People who use red and near-infrared light on skin and sore muscles, at home and in small clinics, need a floor-standing LED light panel that one person can roll into place and park. They sit or stand 150 to 600 mm from it. It must give blue (480 nm), amber to red (590 to 660 nm) and near-infrared light (810 to 1,060 nm), with visible and infrared brightness set separately and a timer.

It is used in dry rooms. The cord sold with it has a moulded C13 connector, whose back stands 30 mm off the inlet's flange and whose boot is 10.5 mm thick. It must not work loose when the panel is moved.

The maker is a sheet-metal and electronics shop. It will not buy press tools or moulds for large panels, and final assembly is by hand.

| Need | Target or limit |
|---|---|
| Yearly volume | 3,000 |
| Factory cost | 450 euros at most |
| Lit field | at least 200 x 800 mm |
| Electrical power into the light sources | at least 300 W |
| Mains | 100 to 240 V AC, 550 W at most |
| Session | 30 minutes at full power in a 25 °C room, without cutting out |
| Height | 1,150 mm at most |
| Floor space, wheels in any position | 520 x 330 mm at most |
| Mass | 18 kg at most |
| Stability | upright on a 10° slope, wheels in their worst position |
| Voltage at the light sources | under 60 V DC |
| Openings | none admits a 12 mm test finger |

**Design reasoning**

**Filling a tall field from 150 mm away**

The closest user sets the spacing of the light. A few large emitters would be cheap to place, but eight of them sharing 390 W would put almost 50 W into each spot, and their beams would leave gaps at 150 mm. I spread the power over 320 small emitters, in 40 rows of 8. They stand 32 mm apart in a row, with rows 23 mm apart and alternate rows shifted by 16 mm. The outer centres span 240 x 897 mm.

Each emitter has a 20 mm acrylic collimator with a beam of about 30°. At 150 mm its spot is 20 + 2 x 150 x tan 15° = 100 mm wide, so neighbours 28 mm apart overlap well. All colours use the same clear moulding. At 960,000 lenses a year that means one lens mould, which serves the cost aim.

**Keeping the strings under 60 V**

Twenty emitters in series take up to 54 V if visible and 36 V if infrared. Twenty-five visible ones would reach 54 x 25 / 20 = 68 V, over the limit. Twenty to a string gives 16 strings, which suit four bought drivers with four outputs each.

Every output is regulated at 600 mA and works from 20 to 58 V. A single common supply with resistors would waste heat and let strings share current unevenly. At mid voltages the light takes 4 x 0.6 A x (50 + 50 + 31 + 31 V) = 390 W. With drivers about 90% efficient and 10 W of fans, the mains supplies about 443 W.

**Getting 270 W out of a thin case**

I take about 270 W of the 390 W as heat in the boards. The emitters sit on two aluminium-core boards, 266 x 459 x 1.6 mm, which share one copper layout. Behind each board are two 6063 heat sinks, 124 x 454 mm, with 13 fins standing 12 mm off the base. All four are the same extrusion, sawn and drilled.

Their fins and bases expose about 0.76 m². In still air, at about 5 W/m²K, they would run 270 / (0.76 x 5) = 71 K above the air, so I need fans. At 15 W/m²K the rise is 24 K. With the losses of drivers and fans, about 320 W must leave the case. Carrying that off with air that warms by 16 K needs about 60 m³/h, easy work for four 120 mm fans.

Air enters the rear grilles, strikes the fins and leaves through 84 groups of small slots in the side walls, with 11,400 mm² open. The fins run lengthwise, so one saw cut makes a sink, but the air must turn over their tips to reach the sides. That is a trade-off to measure.

Four 70 °C cut-outs sit on the sinks, one level with each fan. They are in series in the drivers' live, so a stopped fan can put the light out while the others keep running.

**A case without large tools**

A moulded or pressed case 952 mm tall needs just the tooling the maker refuses. I punch and fold the shell from 1 mm DC01 steel, weld its corners and powder-coat it. The case is 298 x 952 x 70 mm. Sheet of 2 mm would add about 5 kg and take the product past 18 kg.

The shell's rear lips leave an opening of 270 x 924 mm. The boards, together 266 x 919 mm, pass through it. A flat punched cover closes the back with 16 M3 screws and carries the fans, drivers, 12 V supply, terminal block and control board.

**Lenses that need not find their holes**

If the lenses had to enter the face, the 160 of each module would have to line up at once. Instead each sits in a white polycarbonate holder, pushed over its emitter and bonded to the board. Tapped steel standoffs hold the board 14 mm behind the face; the holder is 13.8 mm high, which leaves 0.2 mm. The face holes are 19.5 mm, smaller than the lens, so a loose lens stays inside.

**Standing up on a narrow base**

Four swivel castors with 40 mm wheels carry the panel, and the rear pair has brakes. Their pivots are 102 mm from the centreline and their trail is 17 mm, so a wheel can stand only 85 mm out. I estimate the centre of mass at 429 mm up: atan(85 / 429) = 11.2°, or about 11.0° with the weight slightly off centre. Using all the remaining floor depth would gain only about 2.5°.

The base is 3 mm S235, 432 x 260 mm. A flat plate would let the tall panel rock sideways. Folding in a crest 8 mm high makes the plate more than ten times stiffer along its length. Front to back it bends like plain 3 mm sheet, so sway that way must be tested. When the panel is about to tip, two castors carry its 154 N, and the plate bends most with their wheels swung out to 119 mm. At the bolt holes the stress is 154 x (119 − 18) / (418 x 3² / 6) = 25 MPa if the whole plate shares the load. Even if only a quarter does, 99 MPa is well under 235.

The shell's 1 mm bottom wall is too soft to hold the panel upright by itself, so a 3 mm foot plate is spot-welded beneath it. Four M6 screws from below clamp crest, foot plate and wall together.

So narrow a base needs help against a pull at the top. Two webbing straps, 20 mm wide, are screwed to the shell's top wall, hang down behind the case and hook onto plates on the room's wall. Under the cover's screws they would bend the rear lips; on the top wall they pull along the sheet. There 250 N on one strap bears on its hole with 250 / (4.2 x 1) = 60 MPa, under half of what DC01 takes. A strap and its 40 mm snap hook reach 129 + 40 = 169 mm behind the centreline, and the base keeps the room's wall at least 130 mm away. That leaves the top at most 39 mm of play, while it must move 1,019 x sin 11.0° = 194 mm before the panel falls.

**Holding the mains plug**

A bent wire of 1.6 mm stainless spring steel turns in two brass posts, which also screw the inlet to the wall. Its throat is 9.4 mm, so it snaps over the 10.5 mm boot and bears on the connector's back. Its legs are set to spring out 3°, and rub in their eyes. A bracket with a screw would need a tool each time the cord is removed.

**What is bought**

Fans, guards, drivers, supply, inlet, rocker, display, castors, cut-outs, fasteners and the straps with their wall plates are bought. The openings for inlet, rocker and display, and the screw holes for fans and power units, are punched into the sheet.

**Order of assembly**

1. Weld the standoffs and foot plate to the shell and the castor studs to the base, press in the clinch parts, then coat.
2. Build each light module on the bench: sinks, holders, lenses, cut-outs.
3. Lower the modules into the shell from behind and screw them to the standoffs.
4. Fit the display, switch, inlet and retainer.
5. Load the cover, lay it beside the shell like an open book and wire across. Plug the display last, then close the cover and screw on the straps.
6. Fit the castors to the base and bolt on the panel.

**Check against the brief**

- Lit field: met, 240 x 897 mm between outer centres.
- Light power: met, about 390 W, and 346 W with every string at its lowest voltage.
- Mains: met, about 443 W, and about 490 W with every string at its highest voltage. Drivers and supply take 100 to 240 V. The inlet takes a C13 connector.
- Session: to be tested. I estimate sinks near 57 °C in a 25 °C room. Much above 30 °C a cut-out may end a session early.
- Height: met, 1,023 mm over the heads of the strap screws.
- Floor space: met, about 460 x 290 mm with wheels and pedals swung fully out.
- Mass: met, about 15.7 kg with emitters, harness and powder.
- Slope: 11.0° against 10°, but with an estimated centre of mass and a rigid base. A tilt test must settle it.
- Voltage: met in use, 54 V at most. The drivers' open-circuit voltage isn't shown, and must be specified under 60 V too.
- Colours: met, with emitters from 480 to 1,060 nm.
- Separate brightness and timer: not shown yet. Each driver has two dimming inputs, to be worked by the control board, whose circuit and timer aren't in the model yet and must be designed, then tested.
- Openings: met, the widest slots are 5 mm, and lenses block the holes in the face.
- Cord retention: to be tested.
- Cost: not costed. Parts and assembly hours must be priced against 450 euros before release. The single lens, shared board layout, common heat sink and punched case serve it.

The weakest point is a push: 154 N x 85 mm / 1,019 mm = 13 N at the top tips the panel. That comes from the small floor space, and is too little where a child may pull at it, so the panel is parked with both straps hooked to the wall. Before release the straps and their wall plates need a pull test, and the panel a session test that close to the wall. Unhooked for rolling, it tips as easily as before, and the user must be warned by the manual and by a label beside the straps, which is not yet drawn. A warning doesn't close this hazard: the base must grow deeper or heavier. I have to ask the buyer how much floor space and mass may be added, and have no answer yet. At some castor angles the brake's release end lies under the base, and the castor must be turned first; a pedal that reaches past the base is still to be found. With only 16 blue emitters, blue light is patchy at 150 mm and evens out further away. For the closest user, more of the red emitters must become blue.

design.py (build123d, millimetres) builds the pieces and their assembly, and ends with product, the parts list, where each made piece names the folder of its shop programs. Its other words: bodies: what moves as one, the first standing still; joins: how the copies of a body hold; joints: a tree, each at 0 in the pose drawn; rolls: how it runs on the floor; cables: drawn only; order: each copy with the way it comes from, and how far; show: about six seconds of the product at work; along: threaded on before the wire is fixed; yearly: how many are made in a year; spec: the ratings, loads, sizes and flows of such a product. Part 1 of 2:

FILE: design.py
from math import atan2, copysign, degrees, radians, tan

from build123d import *


# Case. Its pieces have x to the right, y up and z toward the user; depths count back from the face.
W, H, D = 298, 952, 70
CORNER, SHEET, BEND_R = 20, 1, 1
EDGE = SHEET + BEND_R
SHELL_D = D - SHEET
LIP, LIP_SCREW = 14, 8  # rear lips, and their screws from the outside
RELIEF, SEAM = 2, 0.2  # reliefs and weld gaps at the corners
COVER_INSET = 0.5
COVER_SCREWS = [(s * (W / 2 - LIP_SCREW), y) for s in (-1, 1) for y in range(-400, 401, 160)]
COVER_SCREWS += [(x, s * (H / 2 - LIP_SCREW)) for s in (-1, 1) for x in (-70, 70)]
M3_CLEAR, M4_CLEAR, M6_CLEAR = 3.4, 4.5, 7
M3_FLOAT = 4  # where a screw's thread is placed by a weld or across bends

# Emitters, row by row from the top: R red, O orange, A amber, B blue, N near infrared, F far end of it
EMITTERS = """RNRNRNRF RNRNOFBF NONRNANR NAFRNRNR RFBNRNRN RFRNRNRN NONRNBNR NANRFRNR RNRNRNAN RFBNRNON
              NRFRNRNR NONRFBNR RNANRFAN RFBNRNON NRFRNRNR NRNRNRFR RNONRFBF RNANRFAN NRNRNRNO FBNRNRFR
              RFRNRFBF ONRNAFRN NAFRNONR FBNRNRNR RFRNRNRF RNRNRFBF NRNRNOFR NANRNANR RNONRNRN RFBNRNRN
              NRNRNRNR NRNRFBNR RNONRNRN RFANRNON FBNRNRFA FRNRNBNR RNRNRNRN RFONRNON FBFANRNA FRNRNRNR""".split()
WAVELENGTHS = {"R": (630, 660), "O": (610,), "A": (590,), "B": (480,), "N": (810, 830, 850), "F": (1060,)}  # nm, taken in turn
ROWS, COLUMNS, PITCH, ROW_PITCH = 40, 8, 32, 23
LENS_HOLE = 19.5


def spot(row, column):
    return (column - (COLUMNS - 0.5 - row % 2) / 2) * PITCH, ((ROWS - 1) / 2 - row) * ROW_PITCH


SPOTS = [spot(r, c) for r in range(ROWS) for c in range(COLUMNS)]

# Vents: two crosses between three bars
VENT_ROWS, VENT_PITCH, VENT_LOW = 50, 15.9, -392
VENT_SLOT, VENT_DOT = (8, 1.5), 2.4
VENT_BAR, VENT_ARM, VENT_ANGLE = 23, 6.3, 33
VENT_SLOTS = [(k * VENT_BAR, 0, 90) for k in (-1, 0, 1)]
VENT_SLOTS += [(s * VENT_BAR / 2 + arm.X, arm.Y, a) for s in (-1, 1) for a in (VENT_ANGLE, -VENT_ANGLE)
               for arm in (Vector(k * VENT_ARM, 0).rotate(Axis.Z, a) for k in (-1, 1))]
NEAR_VENTS = [VENT_LOW + k * VENT_PITCH for k in range(VENT_ROWS) if not 7 <= k < 15]
FAR_VENTS = [VENT_LOW + k * VENT_PITCH for k in range(VENT_ROWS) if not 39 <= k < 47]

# Near wall
SWITCH_Y, SWITCH_CUT = -194, (22, 30)  # cut-out of a double-pole 16 A rocker
SWITCH_BEZEL, ROCKER_PIVOT, ROCKER_TILT = (30, 40, 4), 4, 10
INLET_Y, INLET_CUT, INLET_SCREWS = -251, (27.4, 31.4), 40  # fused IEC 60320 C14 inlet
INLET_FLANGE, SOCKET_X = (34, 48, 4), 4
POST_AF, POST_H, POST_THREAD, POST_EYE, POST_EYE_D = 5, 8, 10, 5.5, 1.8
POST_BORE = (2.5, 4)
POST_NECK, POST_CHAMFER = (2.3, 1.5), 0.4  # thread relief
WIRE, WIRE_R, BAIL_SPLAY = 1.6, 2, 3  # each leg springs out by so many degrees, and rubs in its eye
# The retainer fits a moulded C13 connector whose back stands 30 off the flange, with a boot of 10.5
BAIL_W, BAIL_L, BAIL_SWING = 32, 28, 40
BAIL_DIP, BAIL_LEAN, BAIL_MOUTH, BAIL_SADDLE = 10.5, 15, 9.6, 16  # the saddle narrows to a throat of 9.4, which snaps over the boot
BAIL_STOPS = (-108, 86)  # it lies against the wall, behind and in front
SADDLE = Vector(BAIL_DIP, 0, 0).rotate(Axis.Y, BAIL_LEAN)  # it leans in, to bear on the connector's back
BAIL_HALF = [(0, (INLET_SCREWS + POST_AF) / 2, 0), (0, BAIL_W / 2, 0), (0, BAIL_W / 2, BAIL_L),
             (0, BAIL_MOUTH / 2, BAIL_L), (SADDLE.X, BAIL_SADDLE / 2, BAIL_L + SADDLE.Z)]
BAIL = BAIL_HALF + [(x, -y, z) for x, y, z in reversed(BAIL_HALF)]

# Far wall
DISPLAY_Y, DISPLAY_CUT = 284, (38, 60)
M3_CLINCH, M4_STUD, M6_CLINCH = 4.2, 4, 8.7  # holes for self-clinching parts

# Light engine: two modules, each an aluminium-core board with its lenses in front and two sinks behind
STAND_H, STAND_D, STAND_THREAD, STAND_FLANGE = 14, 6, 8, (7.5, 1)  # tapped weld stud
BOARD_W, BOARD_H, BOARD_T, BOARD_CORNER = 266, 459, 1.6, 2
BOARD_Y, BOARD_DEPTH = ROWS * ROW_PITCH / 4, SHEET + STAND_H + BOARD_T
ROW_YS = [spot(r, 0)[1] - BOARD_Y for r in range(ROWS // 2)]
FEED_ROWS, FEED_X = (5, 15), 1 - BOARD_W / 2  # mouths of two 8-way JST PH sockets, for four strings each
STRING_MA = 600  # each string has its own regulator; its 20 emitters in series take 46 to 54 V if visible, 26 to 36 V if infrared
SINK_W, SINK_L, SINK_BASE, SINK_GAP = 124, 454, 1.5, 1
FIN_T, FIN_H, FIN_TIP, FIN_PITCH, FINS = 1.3, 12, 0.6, 8, 13
LAND_XS, LAND_T, TAP_PILOT, TAP_CLEAR = (24, 88), 3, 2.3, 3.2  # the base is thicker where the tapping screws bite
SINK_SCREWS = [(x, ROW_YS[r]) for x in LAND_XS for r in (0, 6, 12, 18)]  # board to sink, over thermal paste
RIM_X = 120
SINK_HOLES = [(40, ROW_YS[r]) for r in (1, 9, 17)] + [(RIM_X, ROW_YS[r]) for r in (2, 10, 16)]  # sink and board to the standoffs
BOARD_HOLES, BOARD_SCREWS = ([(s * x, s * y) for s in (1, -1) for x, y in holes] for holes in (SINK_HOLES, SINK_SCREWS))
CUTOUT, CUTOUT_X = (7.3, 20, 3.6), -117  # a bimetal switch on the sinks' bare edge, level with each fan
P_CLIP_BORE, P_CLIP_T, P_CLIP_W, P_CLIP_ARM = 9, 0.8, 8, 11  # under the screws of that edge
LED_BODY, LED_PLAY = 8, 0.1  # 3 W emitter
LENS_D, LENS_SEAT, LENS_RIM, GATE_FLAT = 20, 9.5, 3.5, 0.3  # heights count from the board
LENS_FOOT, LENS_TIP, LENS_NECK, LENS_CURVE = 2.9, 8.2, 18.2, 30  # the cone: its foot's height, its two diameters, its wall
LENS_POCKET, LENS_DOME = (6.4, 3.5), 0.5
HOLDER_D, HOLDER_BORE, HOLDER_H = 23, 20.3, STAND_H - 0.2
HOLDER_WEB, HOLDER_WEB_T, HOLDER_LEAD, HOLDER_RIB, DRAFT = 1.6, 1.2, 0.5, 1.2, 1
FINGERS, FINGER_W, FINGER_SLIT, BARB, WINDOW = 3, 3, 1.2, 0.4, (1.8, 4)  # they snap over the lens

FAN, FAN_T, FAN_HOLES = 120, 25, 105  # 120 mm fan, holes on a 105 square
FAN_YS = (-345, -115, 115, 345)
FAN_SCREWS = [(a * FAN_HOLES / 2, y + b * FAN_HOLES / 2) for y in FAN_YS for a in (-1, 1) for b in (-1, 1)]
GRILLE_R, GRILLE_W, GRILLE_SPOKES, GRILLE_SLOTS = 58, 5, 20, (36, 16)
GUARD_WIRE, GUARD_RINGS = 1.6, range(9, GRILLE_R, 6)  # keeps the harness out of the blades
DRIVER, SUPPLY, BLOCK = (48, 180, 28), (48, 80, 26), (40, 56, 12)
UNIT_X = 92
DRIVER_AT = [(-UNIT_X, 330, 0), (-UNIT_X, 110, 0), (UNIT_X, -110, 180), (UNIT_X, -330, 180)]
SUPPLY_AT, BLOCK_AT, COVER_EARTH = (UNIT_X, 110, 0), (-UNIT_X, -110, 0), (-UNIT_X, -330)
CONTROL, CONTROL_AT, CONTROL_STAND, CONTROL_HOLE = (48, 90), (UNIT_X, 300), 8, 3.2  # board, its place, its spacers
CONTROL_HOLES = [(x, y) for x in (-18, 18) for y in (-39, 39)]
CONTROL_POSTS = [(CONTROL_AT[0] + x, CONTROL_AT[1] + y) for x, y in CONTROL_HOLES]
FAN_PLUGS, DIM_PLUGS, PLUG_PITCH = ("J3", "J4", "J5", "J6"), ("J7", "J8", "J9", "J10"), 2.5  # JST XH
CONTROL_PLUGS = {"J1": (18, 28, 2), "J2": (-18, 26, 4),  # x, y, pins
                 **{ref: (18, 5 - 11 * k, 2) for k, ref in enumerate(FAN_PLUGS)}, **{ref: (-18, 11 - 13 * k, 3) for k, ref in enumerate(DIM_PLUGS)}}
STEP = 8  # length of the terminal strip at a unit's end
UNITS = [(DRIVER, at) for at in DRIVER_AT] + [(SUPPLY, SUPPLY_AT), (BLOCK, BLOCK_AT)]
UNIT_SCREWS = [(x, y + s * (size[1] / 2 - 2 * STEP)) for size, (x, y, _) in UNITS for s in (-1, 1)]
COVER_HOLES = [(M3_FLOAT, COVER_SCREWS), (M3_CLEAR, UNIT_SCREWS), (M4_CLEAR, FAN_SCREWS), (M4_STUD, [COVER_EARTH]), (M3_CLINCH, CONTROL_POSTS)]
BUMPERS = [(x, y) for x in (-115, 115) for y in (-440, 440)]
STRAP, STRAP_R, STRAP_EYE = (20, 1.5, 100), 3, 8  # webbing to the room's wall: width, thickness, how far it hangs down behind the case
STRAP_SCREWS = [(-70, 0), (70, 0)]  # in the top wall
CROSSINGS, TRUNKS = (-240, 0, 240), 24  # where the harness changes sides, and the way between its mains and low-voltage runs
WIRE_DEPTH, LOOP_X = 36, -138  # the harness's plane between fins and units, and where its loops lie beside the near wall
DISPLAY_LOOP, DISPLAY_LOOP_XS = 120, (122, 138)  # how far the display's lead hangs down beside the far wall, and its two legs
CLIPS = [(-UNIT_X, y, 0) for y in (-400, -165, -40, 215)] + [(UNIT_X, y, 0) for y in (-215, 40, 215, 360)] + [(0, y, 90) for y in CROSSINGS]

# Base
BASE_L, BASE_W, BASE_T, BASE_CORNER, BASE_TOP = 432, 260, 3, 25, 56
CREST_W, CREST_H, RAMP, BASE_R = 68, 8, 18, 3
RAMP_ANGLE = degrees(atan2(CREST_H, RAMP))
FOOT, FOOT_CORNER = (250, 62, 3), 5  # stiffener under the bottom wall
BOLTS = [(x, y) for x in (-90, 90) for y in (-18, 18)]
SHELL_EARTH = (-115, 0)
CASTOR_X, CASTOR_Y = 180, 102
PLATE, PLATE_T, PLATE_HOLES = 42, 2, 32  # top plate of a 40 mm castor
WHEEL_D, WHEEL_W, TRAIL, AXLE = 40, 19, 17, 6
FORK_T, FORK_GAP, RACE_D, RACE_H = 2, 22, 32, 7
RACE_Z = BASE_TOP - BASE_T - PLATE_T - RACE_H
CASTORS = [(-CASTOR_X, -CASTOR_Y, 135), (CASTOR_X, -CASTOR_Y, 250), (-CASTOR_X, CASTOR_Y, 245), (CASTOR_X, CASTOR_Y, 240)]
CASTOR_STUDS = [(x + a * PLATE_HOLES / 2, y + b * PLATE_HOLES / 2) for x, y, _ in CASTORS for a in (-1, 1) for b in (-1, 1)]
PEDAL_TILT = 35
PANEL_Z = BASE_TOP + CREST_H + FOOT[2] + H / 2

# Walls of the case: z points outward, y up (on the bottom wall, toward the face)
NEAR = Plane((-W / 2, 0, -D / 2), x_dir=(0, 0, 1), z_dir=(-1, 0, 0))
FAR = Plane((W / 2, 0, -D / 2), x_dir=(0, 0, -1), z_dir=(1, 0, 0))
BOTTOM = Plane((0, -H / 2, -D / 2), x_dir=(1, 0, 0), z_dir=(0, -1, 0))
TOP = Plane((0, H / 2, -D / 2), x_dir=(1, 0, 0), z_dir=(0, 1, 0))  # y toward the rear
UP, DOWN = (Align.CENTER, Align.CENTER, Align.MIN), (Align.CENTER, Align.CENTER, Align.MAX)


def wall_section(half):
    """A wall with its two bends and its lip, and the one opposite."""
    with BuildSketch() as section:
        with Locations((0, -SHELL_D / 2)):
            RectangleRounded(2 * half, SHELL_D, EDGE)
            RectangleRounded(2 * (half - SHEET), SHELL_D - 2 * SHEET, BEND_R, mode=Mode.SUBTRACT)
        Rectangle(2 * (half - EDGE), SHELL_D, mode=Mode.SUBTRACT)
        with Locations((0, -SHELL_D)):
            Rectangle(2 * (half - LIP), SHELL_D, mode=Mode.SUBTRACT)
    return section.sketch


def vents(heights):
    with BuildSketch() as vent:
        for x, y, angle in VENT_SLOTS:
            with Locations((x, y)):
                SlotOverall(*VENT_SLOT, rotation=angle)
        with GridLocations(VENT_BAR, 0, 2, 1):
            Circle(VENT_DOT / 2)
    return [Pos(0, y) * wire for y in heights for wire in vent.wires()]


def pierced(plane, sketch, holes):
    """A wall with its many holes, as one face, thickened inward."""
    face = sketch.face()
    return Solid.extrude(plane * Face(face.outer_wire(), [*face.inner_wires(), *holes]), -SHEET * plane.z_dir)


def make_shell():
    """One blank: face, four walls with lips, and four tongues that roll round the corners and are welded."""
    x, y = W / 2 - CORNER, H / 2 - CORNER
    with BuildPart() as shell:
        extrude(Plane.XZ * wall_section(W / 2), y - RELIEF, both=True)
        with Locations((0, 0, -SHELL_D / 2)):
            Box(W, H, SHELL_D - 2 * EDGE, mode=Mode.SUBTRACT)
        extrude(Plane.YZ * wall_section(H / 2), x - SEAM, both=True)
        with BuildSketch(Plane.XY.offset(-SHEET)):
            RectangleRounded(W, H, CORNER)
            offset(amount=-SHEET, mode=Mode.SUBTRACT)
            Rectangle(2 * x, H, mode=Mode.SUBTRACT)
            Rectangle(W, 2 * y, mode=Mode.SUBTRACT)
        extrude(amount=SHEET - SHELL_D)
        with Locations(Plane.XY.offset(-SHELL_D)), Locations(*COVER_SCREWS):
            Cylinder(M3_CLINCH / 2, SHEET, align=UP, mode=Mode.SUBTRACT)
        with BuildSketch(BOTTOM):
            with Locations(*BOLTS):
                Circle(M6_CLINCH / 2)
            with Locations(SHELL_EARTH):
                Circle(M4_STUD / 2)
        extrude(amount=-SHEET, mode=Mode.SUBTRACT)
        with BuildSketch(TOP), Locations(*STRAP_SCREWS):
            Circle(M3_CLINCH / 2)
        extrude(amount=-SHEET, mode=Mode.SUBTRACT)
        with BuildSketch(mode=Mode.PRIVATE) as face:
            inset = SHEET + SEAM / 2
            RectangleRounded(W - 2 * inset, H - 2 * inset, CORNER - inset)
            Rectangle(W - 2 * EDGE, H - 2 * EDGE, mode=Mode.INTERSECT)
        with BuildSketch(mode=Mode.PRIVATE) as near:
            with Locations((SHEET / 2, 0)):
                Rectangle(SHELL_D - 2 * EDGE, 2 * y)
            with Locations((0, SWITCH_Y)):
                Rectangle(*SWITCH_CUT, mode=Mode.SUBTRACT)
            with Locations((0, INLET_Y)):
                Rectangle(*INLET_CUT, mode=Mode.SUBTRACT)
                with GridLocations(0, INLET_SCREWS, 1, 2):
                    Circle(M3_CLEAR / 2, mode=Mode.SUBTRACT)
        with BuildSketch(mode=Mode.PRIVATE) as far:
            with Locations((-SHEET / 2, 0)):
                Rectangle(SHELL_D - 2 * EDGE, 2 * y)
            with Locations((0, DISPLAY_Y)):
                Rectangle(*DISPLAY_CUT, mode=Mode.SUBTRACT)
        lens_holes = [Pos(*at) * Wire.make_circle(LENS_HOLE / 2) for at in SPOTS]
        add([pierced(Plane.XY, face, lens_holes), pierced(NEAR, near, vents(NEAR_VENTS)), pierced(FAR, far, vents(FAR_VENTS))])
    return shell.part


def make_rear_cover():
    with BuildPart() as cover:
        with BuildSketch():
            RectangleRounded(W - 2 * COVER_INSET, H - 2 * COVER_INSET, CORNER - COVER_INSET)
            for k, length in enumerate(GRILLE_SLOTS):
                with Locations(*[(0, y) for y in FAN_YS]):
                    with PolarLocations(GRILLE_R - length / 2, GRILLE_SPOKES, k * 180 / GRILLE_SPOKES):
                        SlotOverall(length, GRILLE_W, mode=Mode.SUBTRACT)
            for d, places in COVER_HOLES:
                with Locations(*places):
                    Circle(d / 2, mode=Mode.SUBTRACT)
        extrude(amount=SHEET)
    return cover.part


def make_foot_plate():
    with BuildPart() as plate:
        with BuildSketch():
            RectangleRounded(*FOOT[:2], FOOT_CORNER)
            with Locations(*BOLTS, SHELL_EARTH):  # the last lets the press reach the earth stud
                Circle(M6_CLEAR / 2, mode=Mode.SUBTRACT)
        extrude(amount=FOOT[2])
    return plate.part


def make_base_plate():
    """A low hat section; z = 0 is the top of its two wings."""
    with BuildPart() as base:
        with BuildSketch(Plane.YZ):
            with BuildLine():
                crest = (CREST_W - BASE_T * tan(radians(RAMP_ANGLE / 2))) / 2
                half = [(BASE_W / 2, -BASE_T / 2), (crest + RAMP, -BASE_T / 2), (crest, CREST_H - BASE_T / 2)]
                FilletPolyline(*half, *[(-y, z) for y, z in reversed(half)], radius=BASE_R + BASE_T / 2)
            trace(line_width=BASE_T)
        extrude(amount=BASE_L / 2, both=True)
        with BuildSketch():
            RectangleRounded(BASE_L, BASE_W, BASE_CORNER)
            with Locations(*BOLTS):
                Circle(M6_CLEAR / 2, mode=Mode.SUBTRACT)
        extrude(amount=2 * CREST_H, both=True, mode=Mode.INTERSECT)
    return base.part


def make_lens():
    """Collimator for a 30 degree beam; z = 0 is the board. Its deep rim takes a gate half as thick as its middle."""
    front, roof, pocket = LENS_SEAT + LENS_RIM, LENS_FOOT + LENS_POCKET[1], LENS_POCKET[0] / 2
    with BuildPart() as lens:
        with BuildSketch(Plane.XZ):
            with BuildLine():
                Polyline((LENS_NECK / 2, LENS_SEAT), (LENS_D / 2, LENS_SEAT), (LENS_D / 2 - LENS_RIM * tan(radians(DRAFT)), front),
                         (0, front), (0, roof - LENS_DOME))
                TangentArc((0, roof - LENS_DOME), (pocket - 0.2, roof), tangent=(1, 0))
                Polyline((pocket - 0.2, roof), (pocket, LENS_FOOT), (LENS_TIP / 2, LENS_FOOT))
                RadiusArc((LENS_TIP / 2, LENS_FOOT), (LENS_NECK / 2, LENS_SEAT), -LENS_CURVE)
            make_face()
        revolve()
        split(bisect_by=Plane.YZ.offset(LENS_D / 2 - GATE_FLAT), keep=Keep.BOTTOM)
    return lens.part


def holder_windows():
    """The mould reaches each barb's underside through the web."""
    with BuildPart() as windows:
        with BuildSketch(Plane.XY.offset(LENS_SEAT + LENS_RIM)), PolarLocations((HOLDER_BORE - WINDOW[0]) / 2, FINGERS, 180):
            Rectangle(*WINDOW)
        extrude(amount=-LENS_SEAT - LENS_RIM, taper=-DRAFT)
    return windows.part


def make_lens_holder():
    """A cup whose web is pushed over the emitter's body, above its leads. Three fingers hold the lens down on three ribs."""
    floor, front, tip = HOLDER_WEB + HOLDER_WEB_T, LENS_SEAT + LENS_RIM, LENS_D / 2 - BARB
    with BuildPart(mode=Mode.PRIVATE) as barb:
        with BuildSketch(Plane.XZ):
            Polygon((tip, front), (tip + 1, front), (tip + 1, HOLDER_H), (tip + 0.4, HOLDER_H), (tip, front + 0.3), align=None)
        extrude(amount=FINGER_W / 2 - 0.1, both=True)
    with BuildPart() as holder:
        with BuildSketch():
            Circle(HOLDER_D / 2)
        extrude(amount=HOLDER_H, taper=DRAFT)
        with BuildSketch(Plane.XY.offset(HOLDER_H)):
            Circle(HOLDER_BORE / 2)
        extrude(amount=floor - HOLDER_H, taper=DRAFT, mode=Mode.SUBTRACT)
        Cylinder(LENS_D / 2, HOLDER_WEB, align=UP, mode=Mode.SUBTRACT)
        fillet([e for e in holder.edges().filter_by(GeomType.CIRCLE) if HOLDER_WEB / 2 < e.arc_center.Z < HOLDER_H / 2], 0.4)
        with Locations(Pos(0, 0, HOLDER_WEB) * Rot(180, 0, 0)):
            CounterSinkHole((LED_BODY + LED_PLAY) / 2, LED_BODY / 2 + HOLDER_LEAD, counter_sink_angle=90)
        with BuildSketch(Plane.XY.offset(floor)), PolarLocations(LENS_NECK / 2 + 1, FINGERS):
            Rectangle(1.8, HOLDER_RIB)
        extrude(amount=LENS_SEAT - floor, taper=DRAFT)
        with BuildSketch(Plane.XY.offset(HOLDER_H)), PolarLocations(HOLDER_BORE / 2, FINGERS, 180), GridLocations(0, FINGER_W + FINGER_SLIT, 1, 2):
            Rectangle(4, FINGER_SLIT)
        extrude(amount=floor - HOLDER_H, taper=DRAFT, mode=Mode.SUBTRACT)
        add(holder_windows(), mode=Mode.SUBTRACT)
        with PolarLocations(0, FINGERS, 180):
            add(barb.part)
    return holder.part


def make_led_board():
    """Aluminium core, with one copper layer on 0.1 of heat-conducting dielectric."""
    with BuildPart() as board:
        with BuildSketch():
            RectangleRounded(BOARD_W, BOARD_H, BOARD_CORNER)
            for d, places in ((M3_FLOAT, BOARD_HOLES), (TAP_CLEAR, BOARD_SCREWS)):
                with Locations(*places):
                    Circle(d / 2, mode=Mode.SUBTRACT)
        extrude(amount=BOARD_T)
    return board.part


def make_heat_sink():
    """The outer edge has no fins: it carries cut-outs and clips, and leaves room to push the mains receptacles on."""
    with BuildPart() as sink:
        with BuildSketch(Plane.XZ):
            with Locations((SINK_GAP + SINK_W / 2, -SINK_BASE / 2)):
                Rectangle(SINK_W, SINK_BASE)
            with Locations(*[((k + 0.5) * FIN_PITCH, -(SINK_BASE + FIN_H) / 2) for k in range(FINS)]):
                RectangleRounded(FIN_T, SINK_BASE + FIN_H, FIN_TIP)
            with Locations(*[(x, -LAND_T / 2) for x in LAND_XS]):
                Rectangle(FIN_PITCH, LAND_T)
        extrude(amount=SINK_L / 2, both=True)
        for d, places in ((M3_FLOAT, SINK_HOLES), (TAP_PILOT, SINK_SCREWS)):
            with Locations(*places):
                Hole(d / 2)
    return sink.part

def make_control_board():
    with BuildPart() as board:
        with BuildSketch():
            RectangleRounded(*CONTROL, BOARD_CORNER)
            with Locations(*CONTROL_HOLES):
                Circle(CONTROL_HOLE / 2, mode=Mode.SUBTRACT)
        extrude(amount=BOARD_T)
    return board.part


def make_retainer_post():
    with BuildPart() as post:
        with BuildSketch():
            RegularPolygon(POST_AF / 2, 6, major_radius=False)
        extrude(amount=POST_H)
        Cylinder(POST_NECK[0] / 2, POST_NECK[1], align=DOWN)
        with Locations((0, 0, -POST_NECK[1])):
            Cylinder(3 / 2, POST_THREAD - POST_NECK[1], align=DOWN)
        chamfer(post.edges().sort_by(Axis.Z)[0], POST_CHAMFER)
        with Locations(Pos(0, 0, POST_EYE) * Rot(90, 0, 0)):
            Hole(POST_EYE_D / 2)
        with Locations((0, 0, POST_H)):
            Hole(POST_BORE[0] / 2, POST_BORE[1])
    return post.part


def make_plug_retainer():
    with BuildPart() as bail:
        with BuildLine():
            FilletPolyline(*BAIL, radius=WIRE_R)
        with BuildSketch(Plane(BAIL[0], z_dir=(0, -1, 0))):
            Circle(WIRE / 2)
        sweep()
    return bail.part

# Bought units, by their outsides
SWITCH_TABS = [(x, y, -28) for y in (-9, 9) for x in (-5, 5)]  # in: live, neutral; out: live, neutral
INLET_TABS = [(SOCKET_X - 2, -7, -27), (SOCKET_X - 2, 7, -27), (SOCKET_X + 2, 0, -27)]  # live, neutral, earth
DISPLAY_PINS = [(-15, 20 + (k - 1.5) * PLUG_PITCH, -10) for k in range(4)]
FAN_PINS = [(x, FAN / 2 + 3, FAN_T - 2) for x in (38, 42)]


def snap_body(cut, depth):
    """What lies behind the wall, with a ramped barb at each end."""
    with BuildPart() as body:
        Box(cut[0] - 0.4, cut[1] - 0.4, depth, align=DOWN)
        with BuildSketch(Plane.YZ):
            y = cut[1] / 2
            Polygon((-y - 0.5, -SHEET), (-y + 0.2, -6), (y - 0.2, -6), (y + 0.5, -SHEET), align=None)
        extrude(amount=5, both=True)
    return body.part


def make_switch_housing():
    with BuildPart() as housing:
        with BuildSketch():
            RectangleRounded(*SWITCH_BEZEL[:2], 1.5)
        extrude(amount=SWITCH_BEZEL[2])
        with BuildSketch():
            RectangleRounded(25, 35, 4)
        extrude(amount=9, taper=3)
        with Locations((0, 0, 2.3)):
            Box(19.4, 31.4, 10, align=UP, mode=Mode.SUBTRACT)
        add(snap_body(SWITCH_CUT, 20))
        with Locations(*SWITCH_TABS):
            Box(0.8, 6.3, 8, align=UP)
    return housing.part


def make_switch_rocker():
    with BuildPart() as rocker:
        Cylinder(15.5, 19, rotation=(0, 90, 0))
        with BuildSketch(Plane.XY.offset(1)):
            RectangleRounded(19, 31, 4)
        extrude(amount=9, mode=Mode.INTERSECT)
        with BuildSketch(Plane.XY.offset(10)):  # hollow for the finger, inside a raised rim
            RectangleRounded(15, 20, 4)
        extrude(amount=-1, taper=55, mode=Mode.SUBTRACT)
    return rocker.part


def make_inlet():
    w, h, t = INLET_FLANGE
    with BuildPart() as inlet:
        with BuildSketch() as flange:
            Polygon((w / 2, -14), (w / 2, 14), (0, h / 2 + 1), (-w / 2, 14), (-w / 2, -14), (0, -h / 2 - 1), align=None)
            fillet(flange.vertices(), 4)
            with GridLocations(0, INLET_SCREWS, 1, 2):
                Circle(M3_CLEAR / 2, mode=Mode.SUBTRACT)
        extrude(amount=t)
        Box(INLET_CUT[0] - 0.4, INLET_CUT[1] - 0.4, 19, align=DOWN)
        with BuildSketch(Plane.XY.offset(t)) as socket:  # takes a C13 connector
            with Locations((SOCKET_X, 0)):
                Rectangle(16.4, 24.4)
            chamfer(socket.vertices().group_by(Axis.X)[-1], 4.5)
        extrude(amount=-17, mode=Mode.SUBTRACT)
        with Locations(*[(x, y, t - 17) for x, y, _ in INLET_TABS]):
            Box(4, 2, 14, align=UP)
        with Locations(*INLET_TABS):
            Box(6.3, 0.8, 8, align=UP)
        with Locations((-9.5, 0, t)):  # fuse drawer
            Box(7, 24, 0.6, align=UP)
    return inlet.part


def make_flag():
    """Insulated right-angle receptacle; z = 0 is the tip of its 6.3 tab, and the wire leaves toward -x."""
    with BuildPart() as flag:
        with Locations((0, 0, -4)):
            Box(10, 4.5, 11.5, align=UP)
        with Locations((-7, 0, -1.8)):
            Cylinder(2, 8, rotation=(0, 90, 0))
        Box(6.3, 0.8, 8, align=UP, mode=Mode.SUBTRACT)
    return flag.part


def make_display():
    with BuildPart() as display:
        with BuildSketch():
            RectangleRounded(DISPLAY_CUT[0] + 6, DISPLAY_CUT[1] + 6, 3)
        extrude(amount=1.5)
        add(snap_body(DISPLAY_CUT, 7))
        with Locations(*DISPLAY_PINS):
            Box(0.6, 0.6, 3, align=UP)
    return display.part


def make_fan_frame():
    with BuildPart() as frame:
        with BuildSketch():
            RectangleRounded(FAN, FAN, 6)
            Circle(GRILLE_R, mode=Mode.SUBTRACT)
            with GridLocations(FAN_HOLES, FAN_HOLES, 2, 2):
                Circle(M4_CLEAR / 2, mode=Mode.SUBTRACT)
        extrude(amount=FAN_T)
        with BuildSketch(Plane.XY.offset(FAN_T)):
            Circle(20)
            Rectangle(FAN - 1, 4)
            Rectangle(4, FAN - 1)
        extrude(amount=-3)
        with Locations((0, 0, FAN_T)):
            Cylinder(4, 18, align=DOWN)
        with Locations(*FAN_PINS):
            Box(1.5, 8, 1.5, align=(Align.CENTER, Align.MAX, Align.CENTER))
    return frame.part


def make_fan_rotor():
    with BuildPart() as rotor:
        with Locations((0, 0, 12)):
            Cylinder(20, 19)
            with PolarLocations(37, 7):
                Box(36, 22, 1.2, rotation=(40, 0, 0))
        with Locations((0, 0, 6.5)):
            Cylinder(4.1, FAN_T, align=UP, mode=Mode.SUBTRACT)
    return rotor.part


def make_fan_guard():
    """Rings on two crossed wires, which end in eyes."""
    with BuildPart() as guard:
        with Locations((0, 0, GUARD_WIRE / 2)):
            with PolarLocations(0, 2, 45, 180):
                Box(FAN_HOLES * 2 ** 0.5, GUARD_WIRE, GUARD_WIRE)
            with GridLocations(FAN_HOLES, FAN_HOLES, 2, 2):
                Cylinder(M4_CLEAR / 2 + GUARD_WIRE, GUARD_WIRE)
                Hole(M4_CLEAR / 2)
        with Locations((0, 0, 1.3 * GUARD_WIRE)):
            for r in GUARD_RINGS:
                Torus(r, GUARD_WIRE / 2)
    return guard.part


def make_unit(size):
    """A driver, supply or terminal block: a terminal strip at each end, two tapped holes underneath."""
    with BuildPart() as unit:
        Box(size[0], size[1] - 2 * STEP, size[2], align=UP)
        Box(size[0] - 4, size[1], size[2] * 0.7, align=UP)
        with GridLocations(0, size[1] - 4 * STEP, 1, 2):
            Cylinder(3 / 2, 7, align=UP, mode=Mode.SUBTRACT)
    return unit.part


def make_round(d, h, bore=0, depth=None):
    """A spacer, stud, washer or tag, standing on z = 0 and bored from the top."""
    with BuildPart() as piece:
        Cylinder(d / 2, h, align=UP)
        if bore:
            with Locations((0, 0, h)):
                Cylinder(bore / 2, depth or h, align=DOWN, mode=Mode.SUBTRACT)
    return piece.part


def make_standoff():
    with BuildPart() as standoff:
        add(make_round(STAND_D, STAND_H, 3, STAND_THREAD))
        add(make_round(*STAND_FLANGE))
    return standoff.part


def make_cutout():
    with BuildPart() as cutout:
        Box(*CUTOUT, align=UP)
    return cutout.part


def make_p_clip():
    with BuildPart() as clip:
        with BuildSketch(Plane.XZ):
            with Locations((-P_CLIP_ARM, 0)):
                Rectangle(P_CLIP_ARM + P_CLIP_W / 2, P_CLIP_T, align=Align.MIN)
            with Locations((-P_CLIP_ARM, P_CLIP_BORE / 2 + P_CLIP_T)):
                Circle(P_CLIP_BORE / 2 + P_CLIP_T)
                Circle(P_CLIP_BORE / 2, mode=Mode.SUBTRACT)
        extrude(amount=P_CLIP_W / 2, both=True)
        Hole(M3_CLEAR / 2)
    return clip.part


def make_cable_clip():
    """An adhesive foot, a stem, and two loops midway between cover and face; their gates are drawn shut"""
    with BuildPart() as clip:
        with BuildSketch(Plane.XZ):
            Rectangle(TRUNKS - 17, SHELL_D - WIRE_DEPTH, align=(Align.CENTER, Align.MIN))
            with Locations((0, SHELL_D - WIRE_DEPTH)), GridLocations(TRUNKS, 0, 2, 1):
                RectangleRounded(18, 9, 3)
                RectangleRounded(15.6, 6.6, 1.8, mode=Mode.SUBTRACT)
        extrude(amount=2, both=True)
        Box(19, 19, 2, align=UP)
    return clip.part


def make_bumper():
    with BuildPart() as bumper:
        Cone(16.8 / 2, 20 / 2, 8, align=DOWN)
    return bumper.part


def make_strap():
    """Webbing with an eyelet at each end; z = 0 is the top of the case. It hangs clear of the cover screws."""
    width, t, drop = STRAP
    back = D / 2 + 4 + t / 2
    with BuildPart() as strap:
        with BuildSketch(Plane.YZ):
            with BuildLine():
                FilletPolyline((-width / 2, t / 2), (back, t / 2), (back, -drop), radius=STRAP_R)
            trace(line_width=t)
        extrude(amount=width / 2, both=True)
        Hole(M3_CLEAR / 2)
        with Locations(Pos(0, back, width / 2 - drop) * Rot(90, 0, 0)):
            Cylinder(STRAP_EYE / 2, 4 * t, mode=Mode.SUBTRACT)
    return strap.part


def make_nut(d, flats, h, collar=None):
    with BuildPart() as nut:
        with BuildSketch():
            RegularPolygon(flats / 2, 6, major_radius=False)
        extrude(amount=h)
        if collar:  # holds the nylon insert
            Cylinder(collar[0] / 2, collar[1], align=UP)
        Hole(d / 2)
    return nut.part


def make_clinch_nut(d, body, h, shank):
    with BuildPart() as nut:
        Cylinder(body / 2, h, align=UP)
        Cylinder(shank / 2, 0.9, align=DOWN)
        Hole(d / 2)
    return nut.part


def make_screw(d, length, head, head_h):
    with BuildPart() as screw:
        Cylinder(head / 2, head_h, align=UP)
        fillet(screw.edges().sort_by(Axis.Z)[-1], head_h / 2)
        Cylinder(d / 2, length, align=DOWN)
        with Locations((0, 0, head_h)):
            Box(d, d / 4, head_h, mode=Mode.SUBTRACT)
            Box(d / 4, d, head_h, mode=Mode.SUBTRACT)
    return screw.part


def make_bolt():
    with BuildPart() as bolt:
        Cylinder(10 / 2, 6, align=UP)
        Cylinder(6 / 2, 16, align=DOWN)
        with BuildSketch(Plane.XY.offset(6)):
            RegularPolygon(5 / 2, 6, major_radius=False)
        extrude(amount=-3.3, mode=Mode.SUBTRACT)
    return bolt.part


def make_castor_plate():
    """Top plate, upper race and kingpin; z = 0 is the top of the fork."""
    with BuildPart() as plate:
        with BuildSketch(Plane.XY.offset(RACE_H)):
            RectangleRounded(PLATE, PLATE, 5)
            with GridLocations(PLATE_HOLES, PLATE_HOLES, 2, 2):
                Circle(5 / 2, mode=Mode.SUBTRACT)
        extrude(amount=PLATE_T)
        Cylinder(RACE_D / 2 - 1, RACE_H, align=UP)
        Cylinder(8 / 2, FORK_T + 0.1, align=DOWN)
        with Locations((0, 0, -FORK_T - 0.1)):
            Cylinder(6, 2, align=DOWN)
    return plate.part


def make_castor_fork():
    """It trails toward +x; the axle is riveted through both legs."""
    drop, outer = WHEEL_D / 2 - RACE_Z, FORK_GAP / 2 + FORK_T
    with BuildPart() as fork:
        with BuildSketch(Plane.XZ):
            Polygon((-8, 0), (-6, -8), (TRAIL - 6, drop - 3.6), (TRAIL + 7, drop), (TRAIL + 5, 0), align=None)
            with Locations((TRAIL, drop)):
                Circle(7)
        extrude(amount=outer, both=True)
        with Locations((0, 0, -FORK_T)):
            Box(2 * WHEEL_D, FORK_GAP, WHEEL_D, align=DOWN, mode=Mode.SUBTRACT)
        Cylinder(RACE_D / 2, FORK_T, align=DOWN)
        Hole(8.2 / 2, FORK_T)
        with Locations(Pos(TRAIL, 0, drop) * Rot(90, 0, 0)):
            Cylinder(AXLE / 2, 2 * outer + 5)
            with Locations((0, 0, outer + 3), (0, 0, -outer - 3)):
                Cylinder(4.5, 1.6)
    return fork.part


def make_castor_wheel():
    with BuildPart() as wheel:
        Cylinder(WHEEL_D / 2, WHEEL_W)
        fillet(wheel.edges().filter_by(GeomType.CIRCLE), 5.5)
        with Locations((0, 0, WHEEL_W / 2), (0, 0, -WHEEL_W / 2)):
            Cylinder(WHEEL_D / 2 - 6, 4, mode=Mode.SUBTRACT)
        Cylinder(6, FORK_GAP - 0.6)
        Hole(AXLE / 2 + 0.1)
    return wheel.part


def make_castor_pedal():
    """Side brake: a see-saw treadle that cams the fork's leg onto the wheel; z is the axle."""
    with BuildPart() as pedal:
        with BuildSketch():
            Polygon((-21, 8), (-6, -4), (6, -4), (21, 8), align=None)
            Circle(7.2)
            Circle(AXLE / 2 + 0.1, mode=Mode.SUBTRACT)
        extrude(amount=2)
        with BuildSketch(Plane.XZ.offset(-8)) as treadle:
            Polygon((-23, 0), (23, 0), (23, 17), (12, 17), (3, 6), (-3, 6), (-12, 17), (-23, 17), align=None)
            fillet(treadle.vertices().group_by(Axis.Y)[-1], 6)
        extrude(amount=-2)
    return pedal.part


# Places in the product
PANEL = Pos(0, -D / 2, PANEL_Z) * Rot(90, 0, 0)
OVER = Rot(180, 0, 0)
BOARDS = [PANEL * Pos(0, s * BOARD_Y, -BOARD_DEPTH) for s in (1, -1)]
SINKS = [board * Rot(0, 0, a) for board in BOARDS for a in (0, 180)]
ON_SINKS = [s * Pos(x, y, -SINK_BASE) * OVER for s in SINKS for x, y in SINK_HOLES]
P_CLIPS = [place for place in ON_SINKS if round(place.position.X) == -RIM_X]
THERMOSTATS = [PANEL * Pos(CUTOUT_X, y, -BOARD_DEPTH - SINK_BASE) * Rot(0, 180, 0) for y in FAN_YS]
ON_BOARD = PANEL * Pos(0, 0, -SHEET - STAND_H)
REAR = PANEL * Pos(0, 0, -D)
IN_REAR = REAR * Pos(0, 0, SHEET)
SWITCH = PANEL * NEAR.location * Pos(0, SWITCH_Y)
INLET = PANEL * NEAR.location * Pos(0, INLET_Y)
POSTS = [INLET * Pos(0, s * INLET_SCREWS / 2, INLET_FLANGE[2]) for s in (-1, 1)]
RETAINER = INLET * Pos(0, 0, INLET_FLANGE[2] + POST_EYE) * Rot(0, -BAIL_SWING, 0)
FLAGS = [INLET * Pos(*tab) for tab in INLET_TABS] + [SWITCH * Pos(*tab) * Rot(0, 0, -copysign(90, tab[1])) for tab in SWITCH_TABS]
DISPLAY = PANEL * FAR.location * Pos(0, DISPLAY_Y)
CONTROLLER = REAR * Pos(*CONTROL_AT, CONTROL_STAND) * Rot(0, 0, 180)
FLOOR = PANEL * BOTTOM.location * OVER
STRAPS = [PANEL * TOP.location * Pos(*at) for at in STRAP_SCREWS]
EARTHS = [FLOOR * Pos(*SHELL_EARTH), REAR * Pos(*COVER_EARTH)]
EARTH_STACKS = [e * Pos(0, 0, SHEET + z) for e in EARTHS for z in (0, 4.5)]  # each earth wire has its own toothed washer, tag and nut
FANS = [IN_REAR * Pos(0, y) for y in FAN_YS]
*DRIVERS, AUXILIARY, TERMINALS = [IN_REAR * Pos(x, y) * Rot(0, 0, a) for _, (x, y, a) in UNITS]
SWIVELS = [Pos(x, y, RACE_Z) * Rot(0, 0, a) for x, y, a in CASTORS]
AXLES = [swivel * Pos(TRAIL, 0, WHEEL_D / 2 - RACE_Z) * Rot(90, 0, 0) for swivel in SWIVELS]


def lenses(kind):
    return [ON_BOARD * Pos(*at) for at, k in zip(SPOTS, "".join(EMITTERS)) if k == kind]


if __name__ == "__main__":
    lens, holder, led_board, sink = make_lens(), make_lens_holder(), make_led_board(), make_heat_sink()
    post, driver, frame, rotor = make_retainer_post(), make_unit(DRIVER), make_fan_frame(), make_fan_rotor()
    plate, fork, wheel, pedal = make_castor_plate(), make_castor_fork(), make_castor_wheel(), make_castor_pedal()
    short_screw, board_screw, fan_screw, bolt = make_screw(3, 6, 5.6, 2.4), make_screw(3, 10, 5.6, 2.4), make_screw(4, 35, 8, 3.1), make_bolt()
    nut4, lock3, lock4 = make_nut(4, 7, 3.2), make_nut(3, 5.5, 2.4, (5.2, 4)), make_nut(4, 7, 3.2, (6.6, 5))
    clinch3, clinch6 = make_clinch_nut(3, 6.3, 1.5, M3_CLINCH), make_clinch_nut(6, 11, 4, M6_CLINCH)
    standoff, spacer, strap = make_standoff(), make_round(M3_CLINCH, CONTROL_STAND, 3), make_strap()
    stud, weld_stud, toothed, tag = make_round(M4_STUD, 12), make_round(4, 8), make_round(8, 0.5, 4.3), make_round(9, 0.8, 4.3)
    sink_screw, washer4, washer6 = make_screw(2.9, 9.5, 5.5, 2.4), make_round(9, 0.8, 4.3), make_round(12, 1.6, 6.4)
    wave3, spring3, spring6 = make_round(7, 0.5, 3.2), make_round(5.6, 1, 3.1), make_round(11.8, 1.6, 6.1)
    bumper, clip, p_clip, cutout, flag, guard = make_bumper(), make_cable_clip(), make_p_clip(), make_cutout(), make_flag(), make_fan_guard()
    under_crest = [Pos(x, y, BASE_TOP + CREST_H - BASE_T) * OVER for x, y in BOLTS]
    under_wings = [Pos(x, y, BASE_TOP - BASE_T) * OVER for x, y in CASTOR_STUDS]
    on_sinks = [p * Pos(0, 0, P_CLIP_T * (p in P_CLIPS)) for p in ON_SINKS]
    on_control = [CONTROLLER * Pos(x, y, BOARD_T) for x, y in CONTROL_HOLES]
    on_cover, under_units = ([REAR * Pos(*at) * OVER for at in screws] for screws in (COVER_SCREWS, UNIT_SCREWS))
    assembly = Compound(children=[
        Pos(0, 0, BASE_TOP) * make_base_plate(),  # Base plate-1
        *[p * weld_stud for p in under_wings],  # Castor stud
        *[Pos(x, y, RACE_Z) * plate for x, y, _ in CASTORS],  # Castor plate
        *[s * fork for s in SWIVELS],  # Castor fork
        *[a * wheel for a in AXLES],  # Castor wheel
        *[a * Pos(0, 0, FORK_GAP / 2 + FORK_T + 0.1) * Rot(0, 0, -PEDAL_TILT) * pedal for a in AXLES[2:]],  # Castor pedal
        *[p * Pos(0, 0, PLATE_T) * lock4 for p in under_wings],  # Castor nut
        *[p * washer6 for p in under_crest],  # Panel washer
        *[p * Pos(0, 0, 1.6) * spring6 for p in under_crest],  # Panel lock washer
        *[p * Pos(0, 0, 2 * 1.6) * bolt for p in under_crest],  # Panel bolt
        Pos(0, 0, BASE_TOP + CREST_H) * make_foot_plate(),  # Foot plate-1
        PANEL * make_shell(),  # Front shell-1
        *[FLOOR * Pos(x, y, SHEET) * clinch6 for x, y in BOLTS],  # Panel nut
        *[IN_REAR * Pos(x, y, SHEET) * clinch3 for x, y in COVER_SCREWS],  # Cover nut
        *[s * Pos(0, 0, -SHEET) * OVER * clinch3 for s in STRAPS],  # Strap nut
        *[b * Pos(x, y, BOARD_T + STAND_H) * OVER * standoff for b in BOARDS for x, y in BOARD_HOLES],  # Standoff
        *[place * lens for place in lenses("R")],  # Red lens
        *[place * lens for place in lenses("O")],  # Orange lens
        *[place * lens for place in lenses("A")],  # Amber lens
        *[place * lens for place in lenses("B")],  # Blue lens
        *[place * lens for place in lenses("N")],  # Near infrared lens
        *[place * lens for place in lenses("F")],  # Deep infrared lens
        *[ON_BOARD * Pos(*at) * holder for at in SPOTS],  # Lens holder
        BOARDS[0] * led_board,  # Upper LED board-1
        BOARDS[1] * led_board,  # Lower LED board-1
        *[s * sink for s in SINKS],  # Heat sink
        *[s * Pos(x, y, BOARD_T) * sink_screw for s in SINKS for x, y in SINK_SCREWS],  # Sink screw
        *[p * p_clip for p in P_CLIPS],  # P-clip
        *[p * spring3 for p in on_sinks],  # Board lock washer
        *[p * Pos(0, 0, 1) * board_screw for p in on_sinks],  # Board screw
        *[t * cutout for t in THERMOSTATS],  # Thermal cut-out
        *[REAR * Pos(*at) * spacer for at in CONTROL_POSTS],  # Spacer
        CONTROLLER * make_control_board(),  # Control board-1
        *[p * wave3 for p in on_control],  # Control washer
        *[p * Pos(0, 0, 0.5) * short_screw for p in on_control],  # Control screw
        DISPLAY * make_display(),  # Touch display-1
        SWITCH * make_switch_housing(),  # Switch housing-1
        SWITCH * Pos(0, 0, ROCKER_PIVOT) * Rot(ROCKER_TILT, 0, 0) * make_switch_rocker(),  # Switch rocker-1
        INLET * make_inlet(),  # Mains inlet-1
        *[f * flag for f in FLAGS],  # Flag receptacle
        *[p * post for p in POSTS],  # Retainer post
        *[p * Pos(0, 0, -INLET_FLANGE[2] - SHEET) * OVER * lock3 for p in POSTS],  # Post nut
        RETAINER * make_plug_retainer(),  # Plug retainer-1
        *[e * stud for e in EARTHS],  # Earth stud
        *[e * toothed for e in EARTH_STACKS],  # Toothed washer

        *[e * Pos(0, 0, 0.5) * tag for e in EARTH_STACKS],  # Earth tag
        *[e * Pos(0, 0, 1.3) * nut4 for e in EARTH_STACKS],  # Earth nut
        REAR * make_rear_cover(),  # Rear cover-1
        *[p * wave3 for p in on_cover],  # Cover washer
        *[p * Pos(0, 0, 0.5) * short_screw for p in on_cover],  # Cover screw
        *[s * strap for s in STRAPS],  # Wall strap
        *[s * Pos(0, 0, STRAP[1]) * wave3 for s in STRAPS],  # Strap washer
        *[s * Pos(0, 0, STRAP[1] + 0.5) * short_screw for s in STRAPS],  # Strap screw
        *[f * frame for f in FANS],  # Fan frame
        *[f * rotor for f in FANS],  # Fan rotor
        *[f * Pos(0, 0, FAN_T) * guard for f in FANS],  # Fan guard
        *[REAR * Pos(*at) * OVER * fan_screw for at in FAN_SCREWS],  # Fan screw
        *[IN_REAR * Pos(x, y, FAN_T + GUARD_WIRE) * washer4 for x, y in FAN_SCREWS],  # Fan washer
        *[IN_REAR * Pos(x, y, FAN_T + GUARD_WIRE + 0.8) * lock4 for x, y in FAN_SCREWS],  # Fan nut
        *[d * driver for d in DRIVERS],  # LED driver
        AUXILIARY * make_unit(SUPPLY),  # Auxiliary supply-1
        TERMINALS * make_unit(BLOCK),  # Terminal block-1
        *[p * wave3 for p in under_units],  # Unit washer
        *[p * Pos(0, 0, 0.5) * short_screw for p in under_units],  # Unit screw
        *[IN_REAR * Pos(x, y) * Rot(0, 0, a) * clip for x, y, a in CLIPS],  # Cable clip
        *[REAR * Pos(*at) * bumper for at in BUMPERS],  # Bumper
    ])


def copies(name, count):
    return [f"{name}-{k + 1}" for k in range(count)]


def point(place, *at):
    return list((place * Pos(*at)).position) if at else list(place.position)


def way(place, *along):
    return list(Vector(point(place, *along)) - place.position)


def hinge(name, on, moves, place, axis=(0, 0, 1), **more):
    return {"name": name, "type": "hinge", "on": on, "moves": moves, "at": point(place), "axis": way(place, *axis), **more}


def female(d, pitch, start, end, y=0):
    return {"male": False, "d": d, "pitch": pitch, "from": [0, y, start], "to": [0, y, end]}


def unit(name, size, finish, material, grams):
    return {"bought": name, "finish": finish, "material": material, "grams": grams,
            "threads": [female(3, 0.5, 0, 7, s * (size[1] / 2 - 2 * STEP)) for s in (-1, 1)]}

def end(place, at, along=(0, 0, 1)):
    return Vector(point(place, *at)), Vector(way(place, *along))


def screw_terminal(place, size, side, k):
    return end(place, (k * size[0] / 5, side * (size[1] - STEP) / 2, size[2] * 0.7))


def plug_pin(ref, k):
    x, y, pins = CONTROL_PLUGS[ref]
    return end(CONTROLLER, (x, y + (k - (pins - 1) / 2) * PLUG_PITCH, BOARD_T + 6))


def inside(x, y, depth):
    return Vector(point(PANEL, x, y, -depth))


def stub(terminal):
    return terminal[0] + terminal[1] * 9


def over_sinks(start, stop):
    """Along the sinks' near edge, through the P-clips."""
    x, y, _ = point(P_CLIPS[0], -P_CLIP_ARM, 0, P_CLIP_BORE / 2 + P_CLIP_T)
    step = copysign(10, stop.Z - start.Z)
    return [Vector(x, y, start.Z + step), Vector(x, y, stop.Z - step)]


def over_cover(n, colour, start, stop):
    """The nth wire: out to the free plane between fins and units, and along it through the clips, clear of the fans."""
    side = 1 if colour in ("brown", "blue", "green") else -1  # mains keeps to its own loops, and crosses nearer the cover
    lane, level = side * TRUNKS / 2 + (n % 5 - 2) * 2.4, WIRE_DEPTH - D / 2 + side * 0.8
    xs = [copysign(UNIT_X + lane, p.X) for p in (start, stop)]
    z = start.Z if xs[0] == xs[1] else min((PANEL_Z + y - lane for y in CROSSINGS), key=lambda z: abs(start.Z - z) + abs(stop.Z - z))
    trunk = [(xs[0], start.Z), (xs[0], z), (xs[1], z), (xs[1], stop.Z)] if (stop - start).length > 80 else []
    return [Vector(x, level, z) for x, z in [(start.X, start.Z), *trunk, (stop.X, stop.Z)]]


def loop(y, start=None):
    """From the shell, through the P-clips on the way, to the tip of a loop beside the near wall."""
    tip = inside(LOOP_X, y, WIRE_DEPTH)
    return [*(over_sinks(start, tip) if start else []), tip]


def lead(n, colour, d, a, b, on_shell=(), to_cover=True):
    corners = [stub(a), *on_shell]
    corners += over_cover(n, colour, corners[-1], stub(b)) if to_cover else [stub(b)]
    runs = [(p, q, (q - p).normalized()) for p, q in zip(corners, corners[1:]) if (q - p).length > 14]
    middle = [(at, v) for p, q, v in runs for at in (p + v * 6, q - v * 6)]
    return {"d": d, "finish": f"{colour} plastic", "through": [["frame", list(p), list(v)] for p, v in (a, *middle, (b[0], -b[1]))]}


def shell_wire(colour, d, a, b):
    return colour, d, a, b, over_sinks(stub(a), stub(b)), False


# Harness, all insulated for 300 V
# The cover opens like a book about the near edge. What crosses there has a loop of about 120, which folds beside that wall, away from the fans
BACK = (0, 0, -1)
LIVE, GUARDED, EARTH, NEUTRAL = -1.5, -0.5, 0.5, 1.5  # poles of the terminal block; the second is live after the cut-outs
BLOCK_IN, BLOCK_OUT = ({pole: screw_terminal(TERMINALS, BLOCK, side, pole) for pole in (LIVE, GUARDED, EARTH, NEUTRAL)} for side in (-1, 1))
TABS = [end(f, (-11, 0, -1.8), (-1, 0, 0)) for f in FLAGS]
EARTH_TAGS = [end(e, (4.2, 0, 1.3), (1, 0, 1)) for e in EARTH_STACKS]
WIRES = [shell_wire("green", 2.6, TABS[2], EARTH_TAGS[0]), ("green", 2.6, EARTH_TAGS[1], EARTH_TAGS[3], loop(-420)), ("green", 2.6, EARTH_TAGS[2], BLOCK_IN[EARTH])]
for k, (colour, pole) in enumerate((("brown", LIVE), ("blue", NEUTRAL))):
    WIRES += [(colour, 2.6, TABS[k], TABS[k + 3], [], False), (colour, 2.6, TABS[k + 5], BLOCK_IN[pole], loop(-110))]
# The four cut-outs lie in series in the drivers' live: any one of them puts the light out, and the fans run on
CHAIN = [[end(THERMOSTATS[k], (x, CUTOUT[1] / 2, CUTOUT[2] / 2), (0, 1, 0)) for x in (-2, 2)] for k in (1, 0, 3, 2)]
WIRES += [("brown", 2.2, CHAIN[0][0], BLOCK_OUT[LIVE], loop(-40, stub(CHAIN[0][0]))), *[shell_wire("brown", 2.2, a[1], b[0]) for a, b in zip(CHAIN, CHAIN[1:])],
          ("brown", 2.2, CHAIN[3][1], BLOCK_OUT[GUARDED], loop(20, stub(CHAIN[3][1])))]
WIRES += [(colour, 2.2, BLOCK_OUT[pole], screw_terminal(place, size, -1, k))
          for place, size, live in [(d, DRIVER, GUARDED) for d in DRIVERS] + [(AUXILIARY, SUPPLY, LIVE)]
          for k, colour, pole in ((-1, "brown", live), (0, "green", EARTH), (1, "blue", NEUTRAL))]
for k, colour in enumerate(("red", "black")):
    WIRES += [(colour, 1.6, screw_terminal(AUXILIARY, SUPPLY, 1, 2 * k - 1), plug_pin("J1", k))]
    WIRES += [(colour, 1.4, plug_pin(ref, k), end(fan, FAN_PINS[k], (0, 1, 0))) for ref, fan in zip(FAN_PLUGS, FANS)]
# Each driver has an 8-core lead to the four strings of its ten rows, and a 3-core dimming lead; all have plugs
for n, (place, ref) in enumerate(zip(DRIVERS, DIM_PLUGS)):
    socket = end(BOARDS[n // 2], (FEED_X, ROW_YS[FEED_ROWS[n % 2]], BOARD_T + 3), (-1, 0, 0))
    behind = stub(socket) + Vector(0, 16, 0)
    WIRES += [("white", 5, socket, screw_terminal(place, DRIVER, 1, -1), [behind, *loop(behind.Z - PANEL_Z + 100 * (-1) ** n, behind)]),
              ("grey", 3.2, plug_pin(ref, 1), screw_terminal(place, DRIVER, 1, 1))]
# The display is plugged last: its lead's loop lets the cover stand far enough open for a hand
for k, pin in enumerate(DISPLAY_PINS):
    slack = [inside(x, DISPLAY_Y - DISPLAY_LOOP, WIRE_DEPTH + (k - 1.5) * PLUG_PITCH) for x in DISPLAY_LOOP_XS]
    WIRES += [("white", 1.2, plug_pin("J2", k), end(DISPLAY, pin, BACK), slack, False)]

# All lenses are one colourless moulding; each is named and tinted by the light of the emitter behind it
LENSES = {"R": ("Red lens", "#ff0838"), "O": ("Orange lens", "#ff6800"), "A": ("Amber lens", "#ffc000"),
          "B": ("Blue lens", "#00e8f0"), "N": ("Near infrared lens", "#900030"), "F": ("Deep infrared lens", "#580078")}
CASTOR = "swivel castor 40 mm, nylon wheel, plate 42 x 42, 25 kg, side brake on the rear pair"
ROCKER = "rocker switch, double pole, 250 V 16 A, lit red"
FAN_NAME = "fan 120 x 25, 12 V 2.4 W"
WHITE, STEEL = "white paint", {"finish": "zinc steel", "material": "steel"}
SHELL, COVER = "Front shell-1", "Rear cover-1"
BEHIND, AHEAD, BELOW, ABOVE, LEFT, RIGHT = [0, 1, 0], [0, -1, 0], [0, 0, -1], [0, 0, 1], [-1, 0, 0], [1, 0, 0]
STANDS, LIP_NUTS = 2 * len(BOARD_HOLES), len(COVER_SCREWS)
LED_BOARDS, KINDS, HOLDERS = ["Upper LED board-1", "Lower LED board-1"], "".join(EMITTERS), copies("Lens holder", len(SPOTS))
LENS_COPIES = [f"{LENSES[kind][0]}-{KINDS[:k + 1].count(kind)}" for k, kind in enumerate(KINDS)]


def put(names, side, travel):
    return {"put": names, "from": side, "travel": travel}


def castor_nut(k):
    n, away = k // 4 + 1, [0, 0, -20]
    parts = [f"Castor fork-{n}", f"Castor wheel-{n}"] + [f"Castor pedal-{n - 2}"] * (n > 2)
    return {**put([f"Castor nut-{k + 1}"], BELOW, 8), "aside": {part: away for part in parts}}


def earthing(stud, side):
    return [put([f"{name}-{k}"], side, 14) for k in (2 * stud - 1, 2 * stud) for name in ("Toothed washer", "Earth tag", "Earth nut")]
